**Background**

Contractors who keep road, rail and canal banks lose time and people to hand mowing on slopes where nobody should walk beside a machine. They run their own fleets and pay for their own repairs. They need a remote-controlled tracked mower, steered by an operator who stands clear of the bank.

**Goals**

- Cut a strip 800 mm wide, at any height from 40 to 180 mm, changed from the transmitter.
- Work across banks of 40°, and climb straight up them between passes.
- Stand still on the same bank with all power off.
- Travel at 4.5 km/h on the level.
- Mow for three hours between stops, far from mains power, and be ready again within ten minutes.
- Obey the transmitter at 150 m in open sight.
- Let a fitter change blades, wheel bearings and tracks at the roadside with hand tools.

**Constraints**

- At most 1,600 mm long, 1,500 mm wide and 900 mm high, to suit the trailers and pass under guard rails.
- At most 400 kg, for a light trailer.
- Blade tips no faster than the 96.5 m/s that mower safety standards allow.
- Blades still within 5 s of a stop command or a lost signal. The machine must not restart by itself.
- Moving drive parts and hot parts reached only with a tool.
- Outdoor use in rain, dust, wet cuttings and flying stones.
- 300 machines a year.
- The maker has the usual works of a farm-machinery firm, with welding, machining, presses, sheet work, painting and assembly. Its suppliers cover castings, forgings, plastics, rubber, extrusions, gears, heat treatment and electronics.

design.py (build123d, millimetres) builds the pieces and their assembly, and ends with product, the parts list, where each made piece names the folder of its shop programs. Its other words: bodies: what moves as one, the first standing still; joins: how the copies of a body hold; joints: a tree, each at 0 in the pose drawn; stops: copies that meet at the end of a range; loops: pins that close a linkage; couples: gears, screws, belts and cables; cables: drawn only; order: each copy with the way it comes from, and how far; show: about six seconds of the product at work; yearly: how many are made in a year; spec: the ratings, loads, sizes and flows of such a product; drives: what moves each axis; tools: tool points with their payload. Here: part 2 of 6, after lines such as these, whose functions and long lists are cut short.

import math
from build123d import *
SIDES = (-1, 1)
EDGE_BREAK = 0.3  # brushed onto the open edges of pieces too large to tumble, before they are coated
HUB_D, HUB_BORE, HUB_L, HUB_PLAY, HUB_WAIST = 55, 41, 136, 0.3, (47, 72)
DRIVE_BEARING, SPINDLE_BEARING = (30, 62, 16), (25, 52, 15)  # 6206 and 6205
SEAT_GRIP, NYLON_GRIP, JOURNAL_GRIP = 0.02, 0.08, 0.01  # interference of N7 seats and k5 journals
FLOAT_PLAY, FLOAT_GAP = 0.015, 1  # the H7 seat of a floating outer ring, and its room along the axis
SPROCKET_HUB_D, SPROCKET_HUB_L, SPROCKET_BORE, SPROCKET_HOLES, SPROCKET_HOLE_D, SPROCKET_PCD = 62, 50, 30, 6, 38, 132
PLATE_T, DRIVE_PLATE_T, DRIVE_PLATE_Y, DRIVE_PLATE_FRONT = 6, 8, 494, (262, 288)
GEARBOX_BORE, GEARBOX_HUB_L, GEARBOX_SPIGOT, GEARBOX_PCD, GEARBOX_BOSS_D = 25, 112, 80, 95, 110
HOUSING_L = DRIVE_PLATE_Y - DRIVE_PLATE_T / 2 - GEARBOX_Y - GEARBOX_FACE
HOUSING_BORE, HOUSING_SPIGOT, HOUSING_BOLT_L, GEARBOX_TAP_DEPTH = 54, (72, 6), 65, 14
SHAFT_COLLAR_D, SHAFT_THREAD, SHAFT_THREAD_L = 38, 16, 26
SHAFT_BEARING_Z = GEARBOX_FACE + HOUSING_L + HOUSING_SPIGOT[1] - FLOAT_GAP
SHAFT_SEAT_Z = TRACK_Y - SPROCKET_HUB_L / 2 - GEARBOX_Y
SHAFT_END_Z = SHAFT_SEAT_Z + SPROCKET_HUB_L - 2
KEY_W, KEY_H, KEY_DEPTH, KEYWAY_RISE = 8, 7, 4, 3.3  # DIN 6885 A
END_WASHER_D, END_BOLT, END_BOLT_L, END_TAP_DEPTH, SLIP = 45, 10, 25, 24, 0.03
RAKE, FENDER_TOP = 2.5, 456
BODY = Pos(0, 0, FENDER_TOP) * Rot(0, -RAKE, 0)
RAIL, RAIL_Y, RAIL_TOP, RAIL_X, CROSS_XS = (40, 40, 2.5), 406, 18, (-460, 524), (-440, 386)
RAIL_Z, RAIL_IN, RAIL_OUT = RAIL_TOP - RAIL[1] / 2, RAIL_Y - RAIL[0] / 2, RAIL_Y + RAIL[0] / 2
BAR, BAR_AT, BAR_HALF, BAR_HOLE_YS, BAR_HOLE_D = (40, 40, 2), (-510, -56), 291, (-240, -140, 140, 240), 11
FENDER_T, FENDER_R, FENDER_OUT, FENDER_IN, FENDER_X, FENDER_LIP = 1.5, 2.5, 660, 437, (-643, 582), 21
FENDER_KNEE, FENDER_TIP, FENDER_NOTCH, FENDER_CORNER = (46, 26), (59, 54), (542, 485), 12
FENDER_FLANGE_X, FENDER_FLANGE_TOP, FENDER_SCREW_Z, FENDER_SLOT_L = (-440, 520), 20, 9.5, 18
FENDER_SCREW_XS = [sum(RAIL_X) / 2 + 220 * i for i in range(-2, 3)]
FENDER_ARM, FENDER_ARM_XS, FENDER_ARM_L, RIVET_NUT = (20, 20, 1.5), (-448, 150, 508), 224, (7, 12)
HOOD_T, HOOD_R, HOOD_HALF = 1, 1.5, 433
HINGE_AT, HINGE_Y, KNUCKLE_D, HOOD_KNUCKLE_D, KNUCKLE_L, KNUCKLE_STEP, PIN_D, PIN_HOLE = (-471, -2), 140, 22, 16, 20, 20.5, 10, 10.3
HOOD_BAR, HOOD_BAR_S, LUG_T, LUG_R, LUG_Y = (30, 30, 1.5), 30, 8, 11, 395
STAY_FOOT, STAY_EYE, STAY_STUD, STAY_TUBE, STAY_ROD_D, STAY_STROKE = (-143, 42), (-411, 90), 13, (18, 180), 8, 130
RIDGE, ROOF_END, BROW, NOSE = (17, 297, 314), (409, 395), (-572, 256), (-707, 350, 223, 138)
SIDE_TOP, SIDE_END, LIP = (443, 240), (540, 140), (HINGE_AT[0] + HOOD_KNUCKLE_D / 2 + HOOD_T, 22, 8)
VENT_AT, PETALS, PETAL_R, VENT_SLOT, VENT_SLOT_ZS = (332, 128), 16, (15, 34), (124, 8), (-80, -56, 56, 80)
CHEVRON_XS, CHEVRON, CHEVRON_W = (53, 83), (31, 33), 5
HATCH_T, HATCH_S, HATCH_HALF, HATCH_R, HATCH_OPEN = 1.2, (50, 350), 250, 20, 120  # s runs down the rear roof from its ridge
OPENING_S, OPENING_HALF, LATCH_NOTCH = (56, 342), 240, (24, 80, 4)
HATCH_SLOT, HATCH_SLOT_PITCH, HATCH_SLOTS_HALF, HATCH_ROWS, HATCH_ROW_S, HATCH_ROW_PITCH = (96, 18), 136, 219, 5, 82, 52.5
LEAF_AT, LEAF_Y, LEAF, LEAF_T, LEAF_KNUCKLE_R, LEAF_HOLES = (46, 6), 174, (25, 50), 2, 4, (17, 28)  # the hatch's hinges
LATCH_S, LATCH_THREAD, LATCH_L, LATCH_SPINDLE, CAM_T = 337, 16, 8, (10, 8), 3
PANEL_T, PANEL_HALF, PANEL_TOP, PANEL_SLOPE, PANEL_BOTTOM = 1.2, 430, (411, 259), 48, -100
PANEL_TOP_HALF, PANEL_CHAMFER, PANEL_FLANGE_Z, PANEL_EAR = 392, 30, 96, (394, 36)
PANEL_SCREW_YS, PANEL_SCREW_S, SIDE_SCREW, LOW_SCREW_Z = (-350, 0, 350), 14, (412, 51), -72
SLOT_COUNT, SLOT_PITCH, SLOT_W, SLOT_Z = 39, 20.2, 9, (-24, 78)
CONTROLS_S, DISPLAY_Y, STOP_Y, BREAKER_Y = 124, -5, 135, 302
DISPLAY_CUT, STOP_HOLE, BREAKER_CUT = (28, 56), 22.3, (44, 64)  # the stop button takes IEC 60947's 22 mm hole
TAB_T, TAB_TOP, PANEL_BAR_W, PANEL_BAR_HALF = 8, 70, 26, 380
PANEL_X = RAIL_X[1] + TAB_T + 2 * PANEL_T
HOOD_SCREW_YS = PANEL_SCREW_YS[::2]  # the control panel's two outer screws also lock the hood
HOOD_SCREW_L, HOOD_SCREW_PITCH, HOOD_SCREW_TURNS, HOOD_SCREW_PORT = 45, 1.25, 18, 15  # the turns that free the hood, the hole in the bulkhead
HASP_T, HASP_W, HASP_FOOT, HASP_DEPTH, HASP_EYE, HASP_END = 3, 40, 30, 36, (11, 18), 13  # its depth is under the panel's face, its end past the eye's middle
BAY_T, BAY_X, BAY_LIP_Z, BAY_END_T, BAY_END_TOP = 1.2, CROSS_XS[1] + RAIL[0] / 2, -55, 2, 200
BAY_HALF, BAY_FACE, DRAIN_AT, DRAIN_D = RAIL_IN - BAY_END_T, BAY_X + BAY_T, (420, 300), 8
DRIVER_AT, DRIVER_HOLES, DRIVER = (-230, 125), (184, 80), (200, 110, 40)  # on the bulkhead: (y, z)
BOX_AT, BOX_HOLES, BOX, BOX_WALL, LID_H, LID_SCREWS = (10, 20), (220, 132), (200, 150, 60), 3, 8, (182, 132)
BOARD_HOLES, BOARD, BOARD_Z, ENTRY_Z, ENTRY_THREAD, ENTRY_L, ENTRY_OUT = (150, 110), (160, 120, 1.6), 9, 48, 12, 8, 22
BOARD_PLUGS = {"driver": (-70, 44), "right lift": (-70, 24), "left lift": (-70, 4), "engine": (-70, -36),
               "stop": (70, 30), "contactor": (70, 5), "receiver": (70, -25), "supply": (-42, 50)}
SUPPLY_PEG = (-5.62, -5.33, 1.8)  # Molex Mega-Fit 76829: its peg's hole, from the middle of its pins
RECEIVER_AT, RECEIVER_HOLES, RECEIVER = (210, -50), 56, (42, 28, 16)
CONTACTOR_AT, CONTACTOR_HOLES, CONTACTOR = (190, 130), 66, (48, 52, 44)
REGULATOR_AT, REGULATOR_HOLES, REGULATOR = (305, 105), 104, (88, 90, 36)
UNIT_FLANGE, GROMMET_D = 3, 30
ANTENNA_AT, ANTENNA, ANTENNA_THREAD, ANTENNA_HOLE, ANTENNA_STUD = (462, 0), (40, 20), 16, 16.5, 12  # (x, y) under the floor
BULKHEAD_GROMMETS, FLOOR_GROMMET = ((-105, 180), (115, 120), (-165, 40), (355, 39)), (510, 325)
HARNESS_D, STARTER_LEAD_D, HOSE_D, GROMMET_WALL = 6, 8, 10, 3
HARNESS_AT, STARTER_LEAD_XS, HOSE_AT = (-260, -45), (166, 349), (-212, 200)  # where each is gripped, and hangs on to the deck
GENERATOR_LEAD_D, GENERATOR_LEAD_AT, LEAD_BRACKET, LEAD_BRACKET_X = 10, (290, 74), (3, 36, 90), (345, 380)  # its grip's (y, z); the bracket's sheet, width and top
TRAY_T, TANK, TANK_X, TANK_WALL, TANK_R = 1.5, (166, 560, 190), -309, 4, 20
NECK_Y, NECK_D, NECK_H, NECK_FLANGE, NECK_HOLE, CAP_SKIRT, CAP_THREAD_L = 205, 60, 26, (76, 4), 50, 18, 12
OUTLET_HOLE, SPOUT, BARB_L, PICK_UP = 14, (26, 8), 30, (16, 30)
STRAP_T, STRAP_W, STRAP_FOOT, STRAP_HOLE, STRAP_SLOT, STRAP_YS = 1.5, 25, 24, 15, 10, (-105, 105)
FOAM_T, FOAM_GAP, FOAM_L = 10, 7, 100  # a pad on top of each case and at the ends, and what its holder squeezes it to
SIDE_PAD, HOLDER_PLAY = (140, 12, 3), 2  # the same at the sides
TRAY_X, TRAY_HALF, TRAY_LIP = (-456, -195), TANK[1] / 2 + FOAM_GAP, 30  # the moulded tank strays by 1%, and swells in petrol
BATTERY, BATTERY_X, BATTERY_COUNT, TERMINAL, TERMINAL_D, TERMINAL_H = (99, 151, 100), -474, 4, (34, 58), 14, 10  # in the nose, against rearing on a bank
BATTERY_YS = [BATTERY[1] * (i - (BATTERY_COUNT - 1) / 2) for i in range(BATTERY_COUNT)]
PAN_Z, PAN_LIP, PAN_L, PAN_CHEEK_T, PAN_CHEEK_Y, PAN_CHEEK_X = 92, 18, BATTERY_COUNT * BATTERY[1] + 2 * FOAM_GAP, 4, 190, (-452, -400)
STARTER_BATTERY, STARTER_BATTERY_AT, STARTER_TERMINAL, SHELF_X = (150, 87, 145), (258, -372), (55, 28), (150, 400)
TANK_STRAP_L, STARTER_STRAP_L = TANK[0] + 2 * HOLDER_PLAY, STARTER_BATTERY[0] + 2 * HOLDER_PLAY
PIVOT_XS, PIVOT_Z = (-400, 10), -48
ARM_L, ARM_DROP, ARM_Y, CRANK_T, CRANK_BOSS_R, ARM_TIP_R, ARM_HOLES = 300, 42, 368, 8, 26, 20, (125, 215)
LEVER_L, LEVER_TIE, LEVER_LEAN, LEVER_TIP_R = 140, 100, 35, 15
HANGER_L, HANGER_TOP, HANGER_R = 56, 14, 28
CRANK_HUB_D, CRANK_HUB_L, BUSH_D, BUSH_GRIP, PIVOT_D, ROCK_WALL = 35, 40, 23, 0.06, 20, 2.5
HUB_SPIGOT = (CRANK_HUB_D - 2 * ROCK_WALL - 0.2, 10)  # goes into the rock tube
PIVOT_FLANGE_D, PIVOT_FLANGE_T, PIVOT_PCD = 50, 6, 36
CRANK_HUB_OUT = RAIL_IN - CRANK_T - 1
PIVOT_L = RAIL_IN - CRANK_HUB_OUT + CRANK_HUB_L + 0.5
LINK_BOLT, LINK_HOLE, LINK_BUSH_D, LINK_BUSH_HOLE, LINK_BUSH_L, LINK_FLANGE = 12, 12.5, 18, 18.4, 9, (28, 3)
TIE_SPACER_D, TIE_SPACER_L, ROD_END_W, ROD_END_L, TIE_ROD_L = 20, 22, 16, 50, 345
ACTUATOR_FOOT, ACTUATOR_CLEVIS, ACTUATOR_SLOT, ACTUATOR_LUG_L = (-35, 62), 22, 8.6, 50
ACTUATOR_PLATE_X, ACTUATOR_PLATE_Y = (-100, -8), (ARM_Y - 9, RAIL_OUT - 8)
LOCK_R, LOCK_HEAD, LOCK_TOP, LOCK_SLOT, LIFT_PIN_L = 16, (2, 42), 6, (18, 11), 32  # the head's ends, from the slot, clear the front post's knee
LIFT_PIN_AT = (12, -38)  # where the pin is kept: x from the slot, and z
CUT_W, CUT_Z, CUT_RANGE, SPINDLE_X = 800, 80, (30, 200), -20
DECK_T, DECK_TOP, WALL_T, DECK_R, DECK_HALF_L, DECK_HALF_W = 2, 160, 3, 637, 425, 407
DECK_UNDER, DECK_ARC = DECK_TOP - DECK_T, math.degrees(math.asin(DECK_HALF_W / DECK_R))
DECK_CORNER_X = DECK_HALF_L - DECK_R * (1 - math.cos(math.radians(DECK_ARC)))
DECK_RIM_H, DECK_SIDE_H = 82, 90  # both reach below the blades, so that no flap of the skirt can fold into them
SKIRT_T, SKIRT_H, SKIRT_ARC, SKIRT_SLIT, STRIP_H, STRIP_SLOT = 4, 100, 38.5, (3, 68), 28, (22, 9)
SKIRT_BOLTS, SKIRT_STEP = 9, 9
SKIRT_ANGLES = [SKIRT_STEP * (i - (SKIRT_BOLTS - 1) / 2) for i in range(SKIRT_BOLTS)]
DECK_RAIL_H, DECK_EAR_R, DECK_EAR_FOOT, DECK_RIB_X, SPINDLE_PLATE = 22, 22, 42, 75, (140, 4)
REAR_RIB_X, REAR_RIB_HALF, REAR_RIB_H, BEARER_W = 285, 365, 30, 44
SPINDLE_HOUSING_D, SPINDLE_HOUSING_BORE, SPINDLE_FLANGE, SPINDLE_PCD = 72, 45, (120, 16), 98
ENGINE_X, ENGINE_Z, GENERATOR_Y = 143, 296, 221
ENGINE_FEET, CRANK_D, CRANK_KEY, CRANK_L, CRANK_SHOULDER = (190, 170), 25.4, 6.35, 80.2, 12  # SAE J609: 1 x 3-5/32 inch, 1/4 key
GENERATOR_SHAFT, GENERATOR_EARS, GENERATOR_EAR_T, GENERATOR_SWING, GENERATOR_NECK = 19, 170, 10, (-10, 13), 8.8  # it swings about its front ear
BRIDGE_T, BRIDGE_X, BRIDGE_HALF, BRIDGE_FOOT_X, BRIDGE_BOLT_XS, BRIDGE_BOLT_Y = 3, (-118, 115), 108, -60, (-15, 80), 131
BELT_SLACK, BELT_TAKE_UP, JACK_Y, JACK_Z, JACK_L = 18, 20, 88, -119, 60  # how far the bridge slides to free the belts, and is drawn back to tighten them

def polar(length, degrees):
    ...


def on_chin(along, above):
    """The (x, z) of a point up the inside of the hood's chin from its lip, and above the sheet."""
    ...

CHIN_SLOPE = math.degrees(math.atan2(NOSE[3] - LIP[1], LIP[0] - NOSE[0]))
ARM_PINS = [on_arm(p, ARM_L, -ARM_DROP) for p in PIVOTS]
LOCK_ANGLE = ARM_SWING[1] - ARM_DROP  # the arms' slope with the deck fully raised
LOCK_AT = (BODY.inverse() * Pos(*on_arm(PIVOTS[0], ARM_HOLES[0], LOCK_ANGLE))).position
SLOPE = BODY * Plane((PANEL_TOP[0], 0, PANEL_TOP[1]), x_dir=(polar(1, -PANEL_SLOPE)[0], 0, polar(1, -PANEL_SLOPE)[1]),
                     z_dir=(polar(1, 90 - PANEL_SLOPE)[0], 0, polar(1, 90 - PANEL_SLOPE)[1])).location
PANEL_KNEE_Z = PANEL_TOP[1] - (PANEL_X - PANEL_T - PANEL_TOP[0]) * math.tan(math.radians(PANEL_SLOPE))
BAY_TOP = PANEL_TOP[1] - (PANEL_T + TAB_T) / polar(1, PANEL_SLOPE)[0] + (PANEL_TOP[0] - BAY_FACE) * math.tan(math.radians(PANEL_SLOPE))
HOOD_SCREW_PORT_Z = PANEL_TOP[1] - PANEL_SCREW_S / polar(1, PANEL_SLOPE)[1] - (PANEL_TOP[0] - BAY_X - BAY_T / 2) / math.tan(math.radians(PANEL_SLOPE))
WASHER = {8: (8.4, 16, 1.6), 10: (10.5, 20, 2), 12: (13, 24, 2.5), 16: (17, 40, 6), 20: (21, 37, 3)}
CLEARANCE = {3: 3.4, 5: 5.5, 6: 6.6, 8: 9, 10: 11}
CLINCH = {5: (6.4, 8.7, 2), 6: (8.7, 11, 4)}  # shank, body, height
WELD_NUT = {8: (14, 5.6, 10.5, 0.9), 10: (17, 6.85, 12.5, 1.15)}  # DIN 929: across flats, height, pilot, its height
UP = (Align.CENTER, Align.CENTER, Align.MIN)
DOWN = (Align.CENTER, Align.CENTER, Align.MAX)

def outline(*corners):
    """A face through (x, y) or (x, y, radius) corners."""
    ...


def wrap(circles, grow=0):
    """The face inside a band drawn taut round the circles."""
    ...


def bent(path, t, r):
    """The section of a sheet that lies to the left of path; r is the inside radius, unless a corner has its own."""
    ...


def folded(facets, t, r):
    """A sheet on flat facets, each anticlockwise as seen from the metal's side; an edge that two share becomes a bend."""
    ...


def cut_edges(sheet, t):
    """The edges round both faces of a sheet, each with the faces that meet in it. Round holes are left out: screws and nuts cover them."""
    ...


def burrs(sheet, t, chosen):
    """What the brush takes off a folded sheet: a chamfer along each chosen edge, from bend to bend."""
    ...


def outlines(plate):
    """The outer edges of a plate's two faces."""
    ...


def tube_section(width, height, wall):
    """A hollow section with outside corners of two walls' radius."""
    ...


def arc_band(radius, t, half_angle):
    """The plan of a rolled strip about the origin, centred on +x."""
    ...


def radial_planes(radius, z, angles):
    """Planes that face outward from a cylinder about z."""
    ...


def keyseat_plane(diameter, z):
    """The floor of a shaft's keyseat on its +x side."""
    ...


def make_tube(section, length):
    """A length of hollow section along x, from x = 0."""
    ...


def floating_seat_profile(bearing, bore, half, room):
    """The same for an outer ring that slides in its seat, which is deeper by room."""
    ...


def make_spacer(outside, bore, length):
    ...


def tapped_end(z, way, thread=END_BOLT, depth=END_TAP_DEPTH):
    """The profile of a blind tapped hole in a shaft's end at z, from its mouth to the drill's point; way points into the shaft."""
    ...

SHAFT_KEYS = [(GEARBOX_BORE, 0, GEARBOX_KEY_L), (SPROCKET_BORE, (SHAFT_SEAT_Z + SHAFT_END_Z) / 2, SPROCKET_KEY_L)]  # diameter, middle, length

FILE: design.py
def sprocket_shaft_profile():
    """The outside, from the nut's end to the sprocket's; z = 0 is the middle of the worm box."""
    start, shoulder, thread = 2 - GEARBOX_HUB_L / 2, GEARBOX_HUB_L / 2, SHAFT_THREAD / 2
    slip, journal, seat, collar = (GEARBOX_BORE - SLIP) / 2, (DRIVE_BEARING[0] + JOURNAL_GRIP) / 2, (SPROCKET_BORE - SLIP) / 2, SHAFT_COLLAR_D / 2
    tip, land = start - SHAFT_THREAD_L - 2, SHAFT_BEARING_Z - DRIVE_BEARING[2] - 2
    return [(thread - 1.5, tip), (thread, tip + 1.5), (thread, start - 4), (thread - 1.5, start - 4), (thread - 1.5, start), (slip - 1, start), (slip, start + 1),
            (slip, shoulder), (journal - 0.6, shoulder), (journal - 0.1, shoulder + 0.5), (journal - 0.1, land - 1), (journal, land), (journal, SHAFT_BEARING_Z),
            (collar - 0.5, SHAFT_BEARING_Z), (collar, SHAFT_BEARING_Z + 0.5), (collar, SHAFT_SEAT_Z - 0.5), (collar - 0.5, SHAFT_SEAT_Z),
            (seat, SHAFT_SEAT_Z), (seat, SHAFT_END_Z - 1), (seat - 1, SHAFT_END_Z)]


def make_sprocket_shaft():
    profile = sprocket_shaft_profile()
    with BuildPart() as shaft:
        with BuildSketch(Plane.XZ):
            add(outline((0, profile[0][1]), *profile, *tapped_end(SHAFT_END_Z, -1)))
        revolve(axis=Axis.Z)
        for diameter, z, length in SHAFT_KEYS:
            with BuildSketch(keyseat_plane(diameter, z)):
                SlotOverall(length, KEY_W)
            extrude(amount=KEY_H, mode=Mode.SUBTRACT)
    return shaft.part


def make_drive_housing():
    """Sits on the worm box's 80 spigot, and with its own in the drive plate. The worm box locates the shaft, so the bearing floats."""
    outside, register, spigot, end = GEARBOX_BOSS_D / 2, GEARBOX_SPIGOT / 2, HOUSING_SPIGOT[0] / 2, HOUSING_L + HOUSING_SPIGOT[1]
    with BuildPart() as housing:
        with BuildSketch(Plane.XZ):
            add(outline((register + 0.5, 0), (register, 0.5), (register, 4), (HOUSING_BORE / 2, 4), *floating_seat_profile(DRIVE_BEARING, HOUSING_BORE, end, 2 * FLOAT_GAP)[1:],
                        (spigot - 1, end), (spigot, end - 1), (spigot, HOUSING_L), (outside - 1, HOUSING_L), (outside, HOUSING_L - 1), (outside, 1), (outside - 1, 0)))
        revolve(axis=Axis.Z)
        with PolarLocations(GEARBOX_PCD / 2, 4, 45):
            Hole(CLEARANCE[8] / 2)
    return housing.part


def make_end_washer():
    with BuildPart() as washer:
        Cylinder(END_WASHER_D / 2, PLATE_T, align=UP)
        Hole(CLEARANCE[END_BOLT] / 2)
    return washer.part


# ================================================================ Main frame, in the upper body's frame

def make_side_rail():
    """Centred on its length; its +y wall takes the rivet nuts for the fender's screws."""
    middle, half = sum(RAIL_X) / 2, (RAIL_X[1] - RAIL_X[0]) / 2
    with BuildPart() as rail:
        with BuildSketch(Plane.YZ):
            add(tube_section(*RAIL))
        extrude(amount=half, both=True)
        with BuildSketch(Plane.XZ):
            with Locations(*[(x - middle, FENDER_SCREW_Z - RAIL_Z) for x in FENDER_SCREW_XS]):
                Circle(RIVET_NUT[0] / 2)
        extrude(amount=-RAIL[0], mode=Mode.SUBTRACT)
    return rail.part


def make_cross_rail():
    return make_tube(RAIL, 2 * RAIL_IN)


def make_fender_arm():
    return make_tube(FENDER_ARM, FENDER_ARM_L)


def make_front_bar():
    """Along x from its end; the holes take attachments."""
    with BuildPart() as bar:
        add(make_tube(BAR, 2 * BAR_HALF))
        with BuildSketch(Plane.XZ):
            with Locations(*[(BAR_HALF + y, 0) for y in BAR_HOLE_YS]):
                Circle(BAR_HOLE_D / 2)
        extrude(amount=BAR[0], both=True, mode=Mode.SUBTRACT)
        mouths = [e for e in bar.edges() if e.is_closed and abs(e.center().Y) > (BAR[0] - BAR[2]) / 2]
        chamfer([*bar.faces().filter_by(Plane.YZ).edges(), *mouths], EDGE_BREAK)
    return bar.part


def make_bar_cheek():
    """Hangs the front bar under the front cross rail; about the bar's axis."""
    half, under = BAR[0] / 2, RAIL_TOP - RAIL[1] - BAR_AT[1]
    front, back = CROSS_XS[0] - RAIL[0] / 2 + 4 - BAR_AT[0], CROSS_XS[0] + RAIL[0] / 2 - 4 - BAR_AT[0]
    with BuildPart() as cheek:
        with BuildSketch(Plane.XZ):
            add(outline((1 - half, 1 - half, 3), (2 * half, 1 - half, 10), (back, half, 10), (back, under), (front, under), (half, half - 1), (1 - half, half - 1, 3)))
        extrude(amount=PLATE_T / 2, both=True)
    return cheek.part


def make_frame_knuckle():
    return make_spacer(KNUCKLE_D, PIN_HOLE, KNUCKLE_L)


def make_hood_knuckle():
    return make_spacer(HOOD_KNUCKLE_D, PIN_HOLE, KNUCKLE_L)


def make_hood_bar():
    """Lies on the chin from side to side, and carries the stays' force to the hinges."""
    return make_tube(HOOD_BAR, 2 * HOOD_HALF)


def make_hinge_lug():
    """Joins a hood knuckle to the chin, under the hood's bar."""
    near, far = [Vector(HINGE_AT) + Vector(polar(HOOD_KNUCKLE_D / 2 - 2, CHIN_SLOPE + a)) for a in (0, 180)]
    with BuildPart() as lug:
        with BuildSketch(Plane.XZ):
            add(outline((near.X, near.Y), *[on_chin(HOOD_BAR_S + s * HOOD_BAR[0] / 2, -HOOD_T) for s in SIDES], (far.X, far.Y)))
            with Locations(HINGE_AT):
                Circle(HOOD_KNUCKLE_D / 2, mode=Mode.SUBTRACT)
        extrude(amount=LUG_T / 2, both=True)
    return lug.part


def make_stay_arm():
    """Sits on the top and rear faces of the hood's bar; a stay's ball stud goes into its tip."""
    rear, top, tip = HOOD_BAR_S - HOOD_BAR[0] / 2, HOOD_BAR[1], (*STAY_EYE, LUG_R)
    with BuildPart() as arm:
        with BuildSketch(Plane.XZ):
            add(wrap([(*on_chin(rear + HOOD_BAR[0] - 5, top), 0), (*on_chin(rear, top), 0), tip]))
            add(wrap([(*on_chin(rear, top), 0), (*on_chin(rear, 8), 0), tip]))
            with Locations(STAY_EYE):
                Circle(8 / 2, mode=Mode.SUBTRACT)
        extrude(amount=LUG_T / 2, both=True)
    return arm.part


def make_lug(length, height, tip_r, hole):
    """Stands on its foot, height below its hole."""
    with BuildPart() as lug:
        with BuildSketch(Plane.XZ):
            add(wrap([(-length / 2, -height, 0), (length / 2, -height, 0), (0, 0, tip_r)]))
            Circle(hole / 2, mode=Mode.SUBTRACT)
        extrude(amount=LUG_T / 2, both=True)
    return lug.part


def make_stay_lug():
    return make_lug(40, STAY_FOOT[1] - RAIL_TOP, LUG_R, 8)


def make_panel_tab():
    """Closes a side rail's rear end and takes the rear panels' side screw; about the rail's axis, for the right side."""
    half = RAIL[0] / 2 - 1
    with BuildPart() as tab:
        with BuildSketch(Plane.YZ):
            add(outline((-half, -half, 4), (half, -half, 4), (half, TAB_TOP - RAIL_Z, 4), (-half, TAB_TOP - RAIL_Z, 4)))
            with Locations((SIDE_SCREW[0] - RAIL_Y, SIDE_SCREW[1] - RAIL_Z)):
                Circle(8 / 2, mode=Mode.SUBTRACT)
        extrude(amount=TAB_T / 2, both=True)
    return tab.part


def pair(centre, pitch):
    return [(centre[0] + s * pitch / 2, centre[1]) for s in SIDES]


def four(centre, pitches):
    return [(centre[0] + s * pitches[0] / 2, centre[1] + t * pitches[1] / 2) for s in SIDES for t in SIDES]


REAR_UNIT_HOLES = four(DRIVER_AT, DRIVER_HOLES) + pair(CONTACTOR_AT, CONTACTOR_HOLES) + pair(RECEIVER_AT, RECEIVER_HOLES) + four(BOX_AT, BOX_HOLES)
FRONT_UNIT_HOLES = pair(REGULATOR_AT, REGULATOR_HOLES)


def make_bay():
    """Bulkhead, drained floor and rear lip in one sheet."""
    lip = PANEL_X - PANEL_T
    with BuildPart() as bay:
        with BuildSketch(Plane.XZ):
            add(bent([(BAY_X, BAY_TOP), (BAY_X, PANEL_BOTTOM), (lip, PANEL_BOTTOM), (lip, BAY_LIP_Z)], BAY_T, BAY_T))
        extrude(amount=BAY_HALF, both=True)
        with BuildSketch(Plane.YZ.offset(BAY_X)):
            with Locations(*REAR_UNIT_HOLES, *FRONT_UNIT_HOLES):
                Circle(CLINCH[5][0] / 2)
            with Locations(*BULKHEAD_GROMMETS):
                Circle(GROMMET_D / 2)
            with Locations(HARNESS_AT):
                Circle(HARNESS_D / 2 + GROMMET_WALL)
            with Locations(*[(y, HOOD_SCREW_PORT_Z) for y in HOOD_SCREW_YS]):
                Circle(HOOD_SCREW_PORT / 2)
        extrude(amount=BAY_T, mode=Mode.SUBTRACT)
        with BuildSketch(Plane.XY.offset(PANEL_BOTTOM)):
            with Locations(*[(FLOOR_GROMMET[0], s * FLOOR_GROMMET[1]) for s in SIDES]):
                Circle(GROMMET_D / 2)
            with Locations(*[(DRAIN_AT[0], s * DRAIN_AT[1]) for s in SIDES]):
                Circle(DRAIN_D / 2)
            with Locations(ANTENNA_AT):
                Circle(ANTENNA_HOLE / 2)
        extrude(amount=BAY_T, mode=Mode.SUBTRACT)
        with BuildSketch(Plane.YZ.offset(lip)):
            with Locations((0, LOW_SCREW_Z)):
                Circle(WELD_NUT[8][2] / 2)
        extrude(amount=-BAY_T, mode=Mode.SUBTRACT)
    return bay.part


def make_bay_end():
    with BuildPart() as end:
        with BuildSketch(Plane.XZ):
            add(outline((BAY_X, PANEL_BOTTOM, 3), (RAIL_X[1], PANEL_BOTTOM, 3), (RAIL_X[1], RAIL_TOP + 10, 10), (BAY_X + 25, BAY_END_TOP, 10), (BAY_X, BAY_END_TOP, 3)))
        extrude(amount=BAY_END_T / 2, both=True)
    return end.part


def make_lead_bracket():
    """Stands on the rear cross rail, and grips the generator's lead in front of the regulator."""
    (t, width, top), (front, rear) = LEAD_BRACKET, LEAD_BRACKET_X
    with BuildPart() as bracket:
        with BuildSketch(Plane.XZ):
            add(bent([(front, top), (front, RAIL_TOP), (rear, RAIL_TOP)], t, t))
        extrude(amount=width / 2, both=True)
        fillet(bracket.edges().filter_by(Axis.X).group_by(Axis.Z)[-1], 8)
        with BuildSketch(Plane.YZ.offset(front)):
            with Locations((0, GENERATOR_LEAD_AT[1])):
                Circle(GENERATOR_LEAD_D / 2 + GROMMET_WALL)
        extrude(amount=t, mode=Mode.SUBTRACT)
    return bracket.part


def make_panel_bar(brushed=True):
    """Lies under the control panel's top edge and takes its three screws."""
    with BuildPart() as bar:
        with BuildSketch():
            with Locations((PANEL_BAR_W / 2, 0)):
                RectangleRounded(PANEL_BAR_W, 2 * PANEL_BAR_HALF, 3)
            with Locations(*[(PANEL_SCREW_S, y) for y in PANEL_SCREW_YS]):
                Circle(8 / 2, mode=Mode.SUBTRACT)
        extrude(amount=-TAB_T)
        if brushed:
            chamfer(bar.faces().sort_by(Axis.Z)[-1].outer_wire().edges(), EDGE_BREAK)
    return bar.part


def make_battery_pan():
    """The travel batteries stand in a row along its x, between the legs of their strap."""
    half = PAN_L / 2 + STRAP_T + STRAP_FOOT
    with BuildPart() as pan:
        add(make_channel(BATTERY[0] / 2 + HOLDER_PLAY, PAN_LIP, TRAY_T, -half, half))
        with BuildSketch():
            with Locations(*[(x, 0) for x in strap_screws(PAN_L)]):
                Circle(CLINCH[6][0] / 2)
            with Locations(*[(y, 0) for y in BATTERY_YS[1:-1]]):
                RectangleRounded(110, 56, 15)
        extrude(amount=TRAY_T, mode=Mode.SUBTRACT)
    return pan.part


def make_pan_cheek():
    """Stands on the tank's tray over the front cross rail, and reaches forward above the hood's bar."""
    (toe, heel), foot, half = PAN_CHEEK_X, RAIL_TOP + TRAY_T, BATTERY[0] / 2
    with BuildPart() as cheek:
        with BuildSketch(Plane.XZ):
            add(outline((toe, foot), (heel, foot), (BATTERY_X + half, PAN_Z), (BATTERY_X - half, PAN_Z), (BATTERY_X - half, PAN_Z - 6, 2), (toe, PAN_Z - 26, 8)))
        extrude(amount=PAN_CHEEK_T / 2, both=True)
    return cheek.part


def make_channel(half, lip, t, start, end):
    """An open channel along x, on z = 0; half is to the inside of its lips."""
    with BuildPart() as channel:
        with BuildSketch(Plane.YZ.offset(start)):
            add(bent([(-half - t, lip), (-half - t, 0), (half + t, 0), (half + t, lip)], t, t))
        extrude(amount=end - start)
    return channel.part


def strap_screws(length):
    """The x of a strap's two screws, from the middle of what it holds."""
    return [s * (length / 2 + STRAP_T + STRAP_HOLE) for s in SIDES]


def make_tank_tray():
    with BuildPart() as tray:
        add(make_channel(TRAY_HALF, TRAY_LIP, TRAY_T, *TRAY_X))
        with BuildSketch():
            with Locations(*[(TANK_X + x, y) for y in STRAP_YS for x in strap_screws(TANK_STRAP_L)]):
                Circle(CLINCH[6][0] / 2)
            with Locations(HOSE_AT):
                Circle(HOSE_D / 2 + GROMMET_WALL)
            with Locations((TANK_X, 0)):
                with GridLocations(0, 190, 1, 3):
                    RectangleRounded(120, 120, 20)
        extrude(amount=TRAY_T, mode=Mode.SUBTRACT)
    return tray.part


def make_battery_shelf():
    with BuildPart() as shelf:
        add(make_channel(STARTER_BATTERY[1] / 2 + HOLDER_PLAY, PAN_LIP, TRAY_T, *SHELF_X))
        with Locations(*[(STARTER_BATTERY_AT[0] + x, 0) for x in strap_screws(STARTER_STRAP_L)]):
            Hole(CLINCH[6][0] / 2)
        with Locations(*[(x, STARTER_TERMINAL[1]) for x in STARTER_LEAD_XS]):
            Hole(STARTER_LEAD_D / 2 + GROMMET_WALL)
    return shelf.part


def make_strap(length, height, corner):
    """A hat of that length and height inside, with a slot for a screw in each foot."""
    half, toe = length / 2, length / 2 + STRAP_T + STRAP_FOOT
    with BuildPart() as strap:
        with BuildSketch(Plane.XZ):
            add(bent([(-toe, 0), (-half, 0), (-half, height, corner), (half, height, corner), (half, 0), (toe, 0)], STRAP_T, STRAP_T))
        extrude(amount=STRAP_W / 2, both=True)
        with BuildSketch():
            with Locations(*[(x, 0) for x in strap_screws(length)]):
                SlotOverall(STRAP_SLOT, CLEARANCE[6])
        extrude(amount=STRAP_T, mode=Mode.SUBTRACT)
    return strap.part


def make_tank_strap():
    return make_strap(TANK_STRAP_L, TANK[2] + FOAM_GAP, TANK_R)


def make_battery_strap():
    return make_strap(STARTER_STRAP_L, STARTER_BATTERY[2] + FOAM_GAP, STRAP_T)


def make_travel_battery_strap():
    return make_strap(PAN_L, BATTERY[2] + FOAM_GAP, STRAP_T)


def tank_body(wall=0):
    with BuildPart() as body:
        with Locations((0, 0, TANK[2] / 2)):
            Box(*[size - 2 * wall for size in TANK])
        fillet(body.edges(), TANK_R - wall)
    return body.part


def make_fuel_tank():  # 15 litres
    with BuildPart() as tank:
        add(tank_body())
        add(tank_body(TANK_WALL), mode=Mode.SUBTRACT)
        with Locations((0, NECK_Y, TANK[2])):
            Cylinder(NECK_HOLE / 2, 4 * TANK_WALL, mode=Mode.SUBTRACT)
        with Locations((0, 0, TANK[2])):
            Cylinder(OUTLET_HOLE / 2, 4 * TANK_WALL, mode=Mode.SUBTRACT)
    return tank.part


def make_control_board():
    with BuildPart() as board:
        with BuildSketch():
            RectangleRounded(BOARD[0], BOARD[1], 3)
            with GridLocations(*BOARD_HOLES, 2, 2):
                Circle(3.2 / 2, mode=Mode.SUBTRACT)
            with Locations(Vector(BOARD_PLUGS["supply"]) + Vector(SUPPLY_PEG[:2])):
                Circle(SUPPLY_PEG[2] / 2, mode=Mode.SUBTRACT)
        extrude(amount=BOARD[2])
    return board.part

# ================================================================ Fenders, hood and rear panels, in the upper body's frame

def make_right_fender(brushed=True):
    z, lip_y, (front, rear), (tab_front, tab_rear) = -FENDER_T, FENDER_OUT - FENDER_T, FENDER_X, FENDER_FLANGE_X
    edge, relief, (notch_x, notch_y) = lip_y - 2, 4, FENDER_NOTCH
    top = [(front, FENDER_IN), (tab_front, FENDER_IN), (tab_front, RAIL_OUT), (tab_rear, RAIL_OUT), (tab_rear, FENDER_IN), (notch_x, FENDER_IN), (notch_x, notch_y),
           (rear, notch_y), (rear, edge - 2), (rear - relief, lip_y), (front + relief, lip_y), (front, edge - 2)]
    run = (FENDER_LIP - FENDER_T) * FENDER_KNEE[0] / FENDER_KNEE[1]
    facets = [[(x, y, z) for x, y in top],
              [(tab_rear, RAIL_OUT, z), (tab_front, RAIL_OUT, z), (tab_front, RAIL_OUT, FENDER_FLANGE_TOP), (tab_rear, RAIL_OUT, FENDER_FLANGE_TOP)],
              [(front + relief, lip_y, z), (rear - relief, lip_y, z), (rear + run, lip_y, -FENDER_LIP), (front - run, lip_y, -FENDER_LIP)]]
    for way, x, inner in ((1, rear, notch_y), (-1, front, FENDER_IN)):
        knee, tip = (x + way * FENDER_KNEE[0], z - FENDER_KNEE[1]), (x + way * FENDER_TIP[0], z - FENDER_TIP[1])
        for (x0, z0), (x1, z1) in (((x, z), knee), (knee, tip)):
            facets.append([(x0, edge - 2, z0), (x0, inner, z0), (x1, inner, z1), (x1, edge - 2, z1)][::way])
    with BuildPart() as fender:
        add(folded(facets, FENDER_T, FENDER_R))
        tips = [e for e in fender.edges() if abs(e.length - FENDER_T) < 0.01 and e.center().Z < z - FENDER_TIP[1] + 2]
        fillet(tips, FENDER_CORNER)
        with BuildSketch(Plane.XZ.offset(-RAIL_OUT)):
            with Locations(*[(x, FENDER_SCREW_Z) for x in FENDER_SCREW_XS]):
                SlotOverall(FENDER_SLOT_L, CLEARANCE[5])
        extrude(amount=-FENDER_T, mode=Mode.SUBTRACT)
        if brushed:
            add(burrs(fender.part, FENDER_T, lambda e: e.center().Z < FENDER_T / 2 or e.length > FENDER_SLOT_L), mode=Mode.SUBTRACT)
    return fender.part


def make_left_fender(brushed=True):
    with BuildPart() as fender:
        add(make_right_fender(brushed))
        mirror(about=Plane.XZ, mode=Mode.REPLACE)
    return fender.part


def hood_corners():
    """The corners of the hood's inside on the right; the shoulder and the chin are flat."""
    brow, ridge, top = Vector(BROW[0], HOOD_HALF, BROW[1]), Vector(RIDGE), Vector(SIDE_TOP[0], HOOD_HALF, SIDE_TOP[1])
    shoulder = (top - brow).cross(ridge - brow)
    roof_z = brow.Z - (shoulder.X * (ROOF_END[0] - brow.X) + shoulder.Y * (ROOF_END[1] - brow.Y)) / shoulder.Z
    cheek_z = LIP[1] + (NOSE[3] - LIP[1]) * (LIP[0] - BROW[0]) / (LIP[0] - NOSE[0])
    return dict(brow=brow, ridge=ridge, top=top, roof=Vector(*ROOF_END, roof_z), nose=Vector(*NOSE[:3]), chin=Vector(NOSE[0], NOSE[1], NOSE[3]),
                cheek=Vector(BROW[0], HOOD_HALF, cheek_z), lip=Vector(LIP[0], HOOD_HALF, LIP[1]), hem=Vector(LIP[0], HOOD_HALF, LIP[2]))


def hood_span(*names):
    """A facet across the hood, through the named corners and their twins on the left."""
    corners = [hood_corners()[name] for name in names]
    return corners + [Vector(c.X, -c.Y, c.Z) for c in corners[::-1]]


def hood_skin(sheet, facets):
    """The edges on the outside of a hood sheet. Inside, the seams' edges stay square and close the corner for the weld."""
    middle = Vector(0, 0, RIDGE[2] / 2)
    return {edge for face in sheet.faces().sort_by(SortBy.AREA)[-2 * facets:] if face.normal_at().dot(face.center() - middle) > 0 for edge in face.edges()}


def roof_plane():
    """The outside of the roof's rear facet; x is s, down it from the ridge."""
    ridge, end = [Vector(hood_corners()[name].X, 0, hood_corners()[name].Z) for name in ("ridge", "roof")]
    return Plane(ridge, x_dir=end - ridge, z_dir=(end - ridge).cross(Vector(0, 1, 0))).offset(HOOD_T)


ROOF_SCREWS, HATCH_SCREWS = [[(LEAF_AT[0] + way * LEAF_HOLES[0], s * LEAF_Y + t * LEAF_HOLES[1] / 2) for s in SIDES for t in SIDES] for way in SIDES]


def make_hood_roof(brushed=True):
    with BuildPart() as roof:
        add(folded([hood_span("ridge", "brow"), hood_span("roof", "ridge"), hood_span("brow", "nose"), hood_span("nose", "chin")], HOOD_T, HOOD_R))
        with BuildSketch(roof_plane()):
            with Locations((sum(OPENING_S) / 2, 0)):
                RectangleRounded(OPENING_S[1] - OPENING_S[0], 2 * OPENING_HALF, HATCH_R)
            with Locations((LATCH_S, 0)):  # passes the latch, which stands behind the raised engine, and its turned cam
                RectangleRounded(*LATCH_NOTCH)
            with Locations(*ROOF_SCREWS):
                Circle(CLINCH[5][0] / 2)
        extrude(amount=-HOOD_T, mode=Mode.SUBTRACT)
        if brushed:  # the opening and the rear edge, then the seams
            chamfer([e for e in cut_edges(roof.part, HOOD_T) if e.center().X > RIDGE[0] and abs(e.center().Y) < HATCH_HALF], EDGE_BREAK)
            skin = hood_skin(roof.part, 4)
            add(burrs(roof.part, HOOD_T, lambda e: e in skin), mode=Mode.SUBTRACT)
    return roof.part


def hasp_plane():
    """The top of a hasp's leg, about its eye and square to the hood screw; x runs down the leg."""
    return Plane(BODY.inverse() * SLOPE * Pos(PANEL_SCREW_S, 0, -HASP_DEPTH))


def make_hood_hasp():
    """Its foot lies under the roof, and its leg ends in front of the bulkhead, where a hood screw passes through its eye."""
    leg, ceiling = hasp_plane(), roof_plane().offset(-HOOD_T)
    knee = Axis(leg.origin, leg.x_dir).intersect(ceiling)
    with BuildPart() as hasp:
        with BuildSketch(Plane.XZ):
            add(bent([(p.X, p.Z) for p in (leg.origin + leg.x_dir * HASP_END, knee, knee - ceiling.x_dir * HASP_FOOT)], HASP_T, HASP_T))
        extrude(amount=HASP_W / 2, both=True)
        fillet(hasp.edges().filter_by(Axis(leg.origin, leg.z_dir)).group_by(Axis.X)[-1], 8)
        with BuildSketch(leg):
            SlotOverall(HASP_EYE[1], HASP_EYE[0], rotation=90)
        extrude(amount=-HASP_T, mode=Mode.SUBTRACT)
    return hasp.part


def make_hatch(brushed=True):
    """Lies on the roof over the engine's fan, which draws its air through the staggered slots."""
    with BuildPart() as hatch:
        with BuildSketch():
            with Locations((sum(HATCH_S) / 2, 0)):
                RectangleRounded(HATCH_S[1] - HATCH_S[0], 2 * HATCH_HALF, HATCH_R)
            for row in range(HATCH_ROWS):
                count = 4 - row % 2
                for y in (HATCH_SLOT_PITCH * (i - (count - 1) / 2) for i in range(count)):
                    left, right = max(y - HATCH_SLOT[0] / 2, -HATCH_SLOTS_HALF), min(y + HATCH_SLOT[0] / 2, HATCH_SLOTS_HALF)
                    with Locations((HATCH_ROW_S + row * HATCH_ROW_PITCH, (left + right) / 2)):
                        SlotOverall(right - left, HATCH_SLOT[1], rotation=90, mode=Mode.SUBTRACT)
            with Locations(*HATCH_SCREWS):
                Circle(CLINCH[5][0] / 2, mode=Mode.SUBTRACT)
            with Locations((LATCH_S, 0)):
                Circle((LATCH_THREAD + HUB_PLAY) / 2, mode=Mode.SUBTRACT)
        extrude(amount=HATCH_T)
        if brushed:
            chamfer(list(cut_edges(hatch.part, HATCH_T)), EDGE_BREAK)
    return hatch.part


def make_hood_chin(brushed=True):
    """Closes the nose from below, and ends in a lip over the hinges."""
    with BuildPart() as chin:
        add(folded([hood_span("chin", "cheek", "lip"), hood_span("lip", "hem")], HOOD_T, HOOD_R))
        if brushed:  # the lip's edge, then the seams
            chamfer(chin.faces().sort_by(Axis.Z)[0].edges().filter_by(Axis.Y), EDGE_BREAK)
            skin = hood_skin(chin.part, 2)
            add(burrs(chin.part, HOOD_T, lambda e: e in skin), mode=Mode.SUBTRACT)
    return chin.part


def make_right_hood_side(brushed=True):
    """Side wall with its shoulder and its corner of the nose."""
    c, relief = hood_corners(), 3
    by_top, by_cheek, by_nose = (c["brow"] + (c[n] - c["brow"]).normalized() * relief for n in ("top", "cheek", "nose"))
    wall = [by_top, c["top"], (SIDE_END[0], HOOD_HALF, SIDE_END[1]), (SIDE_END[0], HOOD_HALF, 0), (LIP[0], HOOD_HALF, 0), c["lip"], c["cheek"], by_cheek]
    with BuildPart() as side:
        add(folded([wall, [c["top"], by_top, c["ridge"], c["roof"]], [by_cheek, c["cheek"], c["chin"], c["nose"], by_nose]], HOOD_T, HOOD_R))
        with BuildSketch(Plane.XZ.offset(-HOOD_HALF).shift_origin((VENT_AT[0], HOOD_HALF, VENT_AT[1]))):
            Circle(3)
            with PolarLocations(0, PETALS):
                add(wrap([(PETAL_R[0], 0, 1.3), (PETAL_R[1], 0, 4.6)]))
            with Locations(*[(0, z) for z in VENT_SLOT_ZS]):
                SlotOverall(*VENT_SLOT)
            for x, way, up in ((x, way, up) for x in CHEVRON_XS for way in SIDES for up in SIDES):
                add(wrap([(way * x, 0, CHEVRON_W / 2), (way * (x + CHEVRON[0]), up * CHEVRON[1], CHEVRON_W / 2)]))
        extrude(amount=-HOOD_T, mode=Mode.SUBTRACT)
        if brushed:  # the vents, then seams, foot and rear edge
            chamfer([e for face in side.faces() for vent in face.inner_wires() for e in vent.edges()], EDGE_BREAK)
            skin = hood_skin(side.part, 3)
            add(burrs(side.part, HOOD_T, lambda e: e in skin or (e.center().X > 0 and e.center().Y > ROOF_END[1])), mode=Mode.SUBTRACT)
    return side.part


def make_left_hood_side(brushed=True):
    """The other hand; its outside faces +y too, and it is turned about to fit."""
    with BuildPart() as side:
        add(make_right_hood_side(brushed))
        mirror(about=Plane.YZ, mode=Mode.REPLACE)
    return side.part


def make_control_panel(brushed=True):
    """Its lower flange and two ears lie behind the vent panel."""
    face, slope = PANEL_X - PANEL_T, Plane(BODY.inverse() * SLOPE)
    with BuildPart() as panel:
        with BuildSketch(Plane.XZ):
            add(bent([(face, PANEL_EAR[1]), (face, PANEL_KNEE_Z), PANEL_TOP], PANEL_T, PANEL_T))
        extrude(amount=PANEL_HALF, both=True)
        with BuildSketch(slope):
            for s in SIDES:
                add(outline((0, s * PANEL_TOP_HALF), (0, s * PANEL_HALF), (PANEL_CHAMFER, s * PANEL_HALF)))
            with Locations(*[(PANEL_SCREW_S, y) for y in PANEL_SCREW_YS]):
                Circle(CLEARANCE[8] / 2)
            with Locations((CONTROLS_S, DISPLAY_Y)):
                Rectangle(*DISPLAY_CUT)
            with Locations((CONTROLS_S, STOP_Y)):
                Circle(STOP_HOLE / 2)
            with Locations((CONTROLS_S, BREAKER_Y)):
                Rectangle(*BREAKER_CUT)
        extrude(amount=-PANEL_T, mode=Mode.SUBTRACT)
        with BuildSketch(Plane.YZ.offset(face)):
            add(outline((-PANEL_EAR[0], 0), (PANEL_EAR[0], 0), (PANEL_EAR[0], PANEL_FLANGE_Z, 6), (-PANEL_EAR[0], PANEL_FLANGE_Z, 6)))
            with Locations(*[(s * SIDE_SCREW[0], SIDE_SCREW[1]) for s in SIDES]):
                Circle(CLEARANCE[8] / 2)
        extrude(amount=-PANEL_T, mode=Mode.SUBTRACT)
        if brushed:  # the outline; the units' bezels cover their windows
            add(burrs(panel.part, PANEL_T, lambda e: e.length > PANEL_HALF or abs(e.center().Y) > PANEL_TOP_HALF), mode=Mode.SUBTRACT)
    return panel.part


def make_vent_panel(brushed=True):
    top = PANEL_KNEE_Z - 1
    with BuildPart() as panel:
        with BuildSketch(Plane.YZ.offset(PANEL_X)):
            with Locations((0, (top + PANEL_BOTTOM) / 2)):
                RectangleRounded(2 * PANEL_HALF, top - PANEL_BOTTOM, 2)
            with Locations((0, sum(SLOT_Z) / 2)):
                with GridLocations(SLOT_PITCH, 0, SLOT_COUNT, 1):
                    SlotOverall(SLOT_Z[1] - SLOT_Z[0], SLOT_W, rotation=90, mode=Mode.SUBTRACT)
            with Locations((0, LOW_SCREW_Z), *[(s * SIDE_SCREW[0], SIDE_SCREW[1]) for s in SIDES]):
                Circle(CLEARANCE[8] / 2, mode=Mode.SUBTRACT)
        extrude(amount=-PANEL_T)
        if brushed:
            chamfer(list(cut_edges(panel.part, PANEL_T)), EDGE_BREAK)
    return panel.part


# ================================================================ Deck lift

def make_lift_hanger():
    """About the pivot's axis; its head leans to the rear, clear of the cross rail."""
    top, under, front = HANGER_TOP - PIVOT_Z, RAIL_TOP - RAIL[1] - PIVOT_Z, CROSS_XS[0] + RAIL[0] / 2 + 8 - PIVOT_XS[0]
    with BuildPart() as hanger:
        with BuildSketch(Plane.XZ):
            add(outline((-HANGER_R, -HANGER_R, 24), (HANGER_R, -HANGER_R, 24), (front + HANGER_L, under), (front + HANGER_L, top, 3), (front, top, 3),
                        (front, under - 2, 4), (-HANGER_R, under - 12, 8)))
            Circle(PIVOT_D / 2, mode=Mode.SUBTRACT)
            with PolarLocations(PIVOT_PCD / 2, 2):
                Circle(6 / 2, mode=Mode.SUBTRACT)
        extrude(amount=CRANK_T / 2, both=True)
    return hanger.part


def make_lift_lock():
    """Hangs on the left side rail, about its slot: there a pin through the front arm holds the raised deck. The hole above keeps the pin."""
    top = LOCK_TOP - LOCK_AT.Z
    with BuildPart() as lock:
        with BuildSketch(Plane.XZ):
            add(wrap([(0, 0, LOCK_R), (LOCK_HEAD[1], top, 0), (LOCK_HEAD[0], top, 0)]))
            SlotOverall(*LOCK_SLOT, rotation=90 + LOCK_ANGLE - RAKE, mode=Mode.SUBTRACT)
            with Locations((LIFT_PIN_AT[0], LIFT_PIN_AT[1] - LOCK_AT.Z)):
                Circle(PIN_HOLE / 2, mode=Mode.SUBTRACT)
        extrude(amount=CRANK_T / 2, both=True)
    return lock.part


def make_lift_crank(brushed=True):
    """A bell crank about its pivot: the long arm carries the deck, the lever takes tie rod and actuator."""
    lever = 90 - LEVER_LEAN
    with BuildPart() as crank:
        with BuildSketch(Plane.XZ) as plan:
            add(wrap([(0, 0, CRANK_BOSS_R), (*polar(ARM_L, -ARM_DROP), ARM_TIP_R)]))
            add(wrap([(0, 0, CRANK_BOSS_R), (*polar(LEVER_L, lever), LEVER_TIP_R)]))
            fillet(plan.vertices().sort_by_distance((*polar(1.3 * CRANK_BOSS_R, (lever - ARM_DROP) / 2), 0))[0], 20)
            Circle((CRANK_HUB_D + HUB_PLAY) / 2, mode=Mode.SUBTRACT)
            with Locations(polar(ARM_L, -ARM_DROP), polar(LEVER_TIE, lever)):
                Circle(LINK_HOLE / 2, mode=Mode.SUBTRACT)
            with Locations(polar(LEVER_L, lever), *[polar(r, -ARM_DROP) for r in ARM_HOLES]):
                Circle(PIN_HOLE / 2, mode=Mode.SUBTRACT)
        extrude(amount=CRANK_T / 2, both=True)
        if brushed:
            chamfer(outlines(crank.part), EDGE_BREAK)
    return crank.part


def make_crank_hub(bore=BUSH_D):
    """Its spigot centres it in the rock tube; the bore is reamed after welding."""
    outside, spigot, shoulder = CRANK_HUB_D / 2, HUB_SPIGOT[0] / 2, CRANK_HUB_L - HUB_SPIGOT[1]
    with BuildPart() as hub:
        with BuildSketch(Plane.XZ):
            add(outline((bore / 2, 0.5 + (BUSH_D - bore) / 2), (BUSH_D / 2 + 0.5, 0), (outside - 0.5, 0), (outside, 0.5), (outside, shoulder - 0.5), (outside - 0.5, shoulder),
                        (spigot, shoulder), (spigot, CRANK_HUB_L - 0.5), (spigot - 0.5, CRANK_HUB_L), (bore / 2, CRANK_HUB_L)))
        revolve(axis=Axis.Z)
    return hub.part


ROCK_HALF = CRANK_HUB_OUT - CRANK_HUB_L + HUB_SPIGOT[1]


def make_rock_tube():
    with BuildPart() as tube:
        Cylinder(CRANK_HUB_D / 2, 2 * ROCK_HALF)
        Hole(CRANK_HUB_D / 2 - ROCK_WALL)
    return tube.part


def pivot_pin_profile():
    shank, flange = (PIVOT_D - 2 * SLIP) / 2, PIVOT_FLANGE_D / 2
    return [(flange - 0.5, -PIVOT_FLANGE_T), (flange, 0.5 - PIVOT_FLANGE_T), (flange, -0.5), (flange - 0.5, 0), (shank, 0), (shank, PIVOT_L - 1), (shank - 1, PIVOT_L)]


def make_pivot_pin():
    with BuildPart() as pin:
        with BuildSketch(Plane.XZ):
            add(outline((0, -PIVOT_FLANGE_T), *pivot_pin_profile(), *tapped_end(PIVOT_L, -1)))
        revolve(axis=Axis.Z)
        with PolarLocations(PIVOT_PCD / 2, 2):
            Hole(CLEARANCE[6] / 2)
    return pin.part


def make_link_bush():
    """Its bolt clamps it, and the deck's rail turns on it."""
    with BuildPart() as bush:
        Cylinder(LINK_FLANGE[0] / 2, LINK_FLANGE[1], align=DOWN)
        Cylinder(LINK_BUSH_D / 2, LINK_BUSH_L, align=UP)
        rims = bush.edges().filter_by(GeomType.CIRCLE).sort_by(Axis.Z)
        chamfer([rims[0], rims[-1]], 0.5)
        Hole(LINK_HOLE / 2)
    return bush.part


def make_tie_spacer():
    return make_spacer(TIE_SPACER_D, LINK_HOLE, TIE_SPACER_L)


def make_actuator_plate():
    """Lies on a side rail and reaches in under the actuator."""
    with BuildPart() as plate:
        with BuildSketch():
            RectangleRounded(ACTUATOR_PLATE_X[1] - ACTUATOR_PLATE_X[0], ACTUATOR_PLATE_Y[1] - ACTUATOR_PLATE_Y[0], 3)
        extrude(amount=LUG_T)
    return plate.part


def make_actuator_lug():
    return make_lug(ACTUATOR_LUG_L, ACTUATOR_FOOT[1] - RAIL_TOP - LUG_T, LEVER_TIP_R - 1, PIN_HOLE)


# ================================================================ Deck and cutter; plans are about the spindle's axis

BRIDGE_BOLTS = [(ENGINE_X + x, s * BRIDGE_BOLT_Y) for x in BRIDGE_BOLT_XS for s in SIDES]
DECK_RAIL_Y = ARM_Y + CRANK_T / 2 + WASHER[LINK_BOLT][2] + LINK_BUSH_L / 2


def spindle_holes():
    with BuildSketch() as holes:
        Circle((SPINDLE_HOUSING_D + HUB_PLAY) / 2)
        with PolarLocations(SPINDLE_PCD / 2, 4, 45):
            Circle(CLEARANCE[8] / 2)
    return holes.sketch


def make_deck_top(brushed=True):
    lap = WALL_T / 2
    with BuildPart() as top:
        with BuildSketch():
            Rectangle(3 * DECK_HALF_L, 2 * (DECK_HALF_W + lap))
            for way in SIDES:
                with Locations((way * (DECK_R - DECK_HALF_L), 0)):
                    Circle(DECK_R + lap, mode=Mode.INTERSECT)
            add(spindle_holes(), mode=Mode.SUBTRACT)
            with Locations(*[(x - SPINDLE_X, y) for x, y in BRIDGE_BOLTS]):
                Circle(WELD_NUT[10][2] / 2, mode=Mode.SUBTRACT)
        extrude(amount=DECK_T)
        if brushed:
            chamfer(top.faces().sort_by(Axis.Z)[-1].outer_wire().edges(), EDGE_BREAK)
    return top.part


def make_rolled_band(radius, t, half_angle, height):
    """A rolled band about z, hanging from z = 0, with a hole for each skirt bolt."""
    with BuildPart() as band:
        extrude(arc_band(radius, t, half_angle), height, dir=(0, 0, -1))
        with Locations(*radial_planes(radius, -STRIP_H / 2, SKIRT_ANGLES)):
            Cylinder(CLEARANCE[8] / 2, 4 * t, mode=Mode.SUBTRACT)
    return band.part


def make_deck_rim():
    with BuildPart() as rim:
        add(make_rolled_band(DECK_R, WALL_T, DECK_ARC, DECK_RIM_H))
        inside, outside = rim.faces().sort_by(SortBy.AREA)[-2:]
        chamfer([*outside.outer_wire().edges(), inside.outer_wire().edges().sort_by(Axis.Z)[0]], EDGE_BREAK)
    return rim.part


SLIT_ANGLES = [a + SKIRT_STEP / 2 for a in SKIRT_ANGLES[:-1]]
SKIRT_R, STRIP_R = DECK_R + WALL_T, DECK_R + WALL_T + SKIRT_T


def make_skirt():
    with BuildPart() as skirt:
        add(make_rolled_band(SKIRT_R, SKIRT_T, SKIRT_ARC, SKIRT_H))
        with BuildSketch(*radial_planes(SKIRT_R, -SKIRT_H, SLIT_ANGLES)):
            SlotOverall(2 * SKIRT_SLIT[1], SKIRT_SLIT[0], rotation=90)
        extrude(amount=2 * SKIRT_T, both=True, mode=Mode.SUBTRACT)
    return skirt.part


def make_skirt_strip():
    with BuildPart() as strip:
        add(make_rolled_band(STRIP_R, WALL_T, SKIRT_ARC, STRIP_H))
        with BuildSketch(*radial_planes(STRIP_R, -STRIP_H / 2, SLIT_ANGLES)):
            SlotOverall(*STRIP_SLOT)
        extrude(amount=2 * WALL_T, both=True, mode=Mode.SUBTRACT)
        inside, outside = strip.faces().sort_by(SortBy.AREA)[-2:]
        slots = outside.inner_wires().sort_by(SortBy.LENGTH)[-len(SLIT_ANGLES):]
        chamfer(inside.outer_wire().edges() + outside.outer_wire().edges() + slots.edges(), EDGE_BREAK)
    return strip.part


def make_deck_side(brushed=True):
    with BuildPart() as side:
        with BuildSketch(Plane.XZ):
            add(outline((-DECK_CORNER_X, 0), (-DECK_CORNER_X, -DECK_SIDE_H, 25), (DECK_CORNER_X, -DECK_SIDE_H, 25), (DECK_CORNER_X, 0)))
        extrude(amount=WALL_T / 2, both=True)
        if brushed:
            chamfer(outlines(side.part), EDGE_BREAK)
    return side.part


def make_deck_rail():
    """Stands on the deck, with an ear for each lift arm."""
    ears = [(p.X - SPINDLE_X, p.Z - DECK_TOP) for p in ARM_PINS]
    with BuildPart() as rail:
        with BuildSketch(Plane.XZ):
            for x, z in ears:
                add(wrap([(x - DECK_EAR_FOOT, 0, 0), (x + DECK_EAR_FOOT, 0, 0), (x, z, DECK_EAR_R)]))
            with Locations((ears[0][0], 0)):
                Rectangle(ears[1][0] - ears[0][0], DECK_RAIL_H, align=(Align.MIN, Align.MIN))
            with Locations(*ears):
                Circle(LINK_BUSH_HOLE / 2, mode=Mode.SUBTRACT)
        extrude(amount=PLATE_T / 2, both=True)
    return rail.part


def make_deck_rib():
    """Runs from rail to rail beside the spindle's housing, and carries the engine's weight to them."""
    with BuildPart() as rib:
        with BuildSketch(Plane.YZ):
            RectangleRounded(2 * DECK_RAIL_Y - PLATE_T, DECK_RAIL_H, 2, align=(Align.CENTER, Align.MIN))
        extrude(amount=PLATE_T / 2, both=True)
    return rib.part


def make_spindle_plate():
    """Doubles the deck from rib to rib, under the spindle's housing."""
    with BuildPart() as plate:
        with BuildSketch():
            RectangleRounded(2 * DECK_RIB_X - PLATE_T, SPINDLE_PLATE[0], 10)
            add(spindle_holes(), mode=Mode.SUBTRACT)
        extrude(amount=SPINDLE_PLATE[1])
    return plate.part


def make_rear_rib():
    """Runs from rim to rim behind the engine; the belts' two jack screws bear on it."""
    crown = BRIDGE_BOLT_Y + BEARER_W / 2
    with BuildPart() as rib:
        with BuildSketch(Plane.YZ):
            add(outline((-REAR_RIB_HALF, 0), (REAR_RIB_HALF, 0), (REAR_RIB_HALF, 10, 3), (crown, REAR_RIB_H), (-crown, REAR_RIB_H), (-REAR_RIB_HALF, 10, 3)))
            with Locations(*pair((0, ENGINE_Z + JACK_Z - DECK_TOP), 2 * JACK_Y)):
                Circle(CLEARANCE[10] / 2, mode=Mode.SUBTRACT)
        extrude(amount=PLATE_T / 2, both=True)
    return rib.part


def make_engine_bearer():
    """Lies on the deck from rib to rib, under a foot of the engine's bridge; x = 0 is the crankshaft."""
    front, rear = SPINDLE_X + DECK_RIB_X + PLATE_T / 2 - ENGINE_X, REAR_RIB_X - PLATE_T / 2 - ENGINE_X
    with BuildPart() as bearer:
        with BuildSketch():
            with Locations(((front + rear) / 2, 0)):
                RectangleRounded(rear - front, BEARER_W, 3)
            with Locations(*[(x, 0) for x in BRIDGE_BOLT_XS]):
                Circle(CLEARANCE[10] / 2, mode=Mode.SUBTRACT)
        extrude(amount=PLATE_T)
    return bearer.part


ENGINE_BOLTS, GENERATOR_BOLTS = four((0, 0), ENGINE_FEET), pair((0, GENERATOR_Y), GENERATOR_EARS)
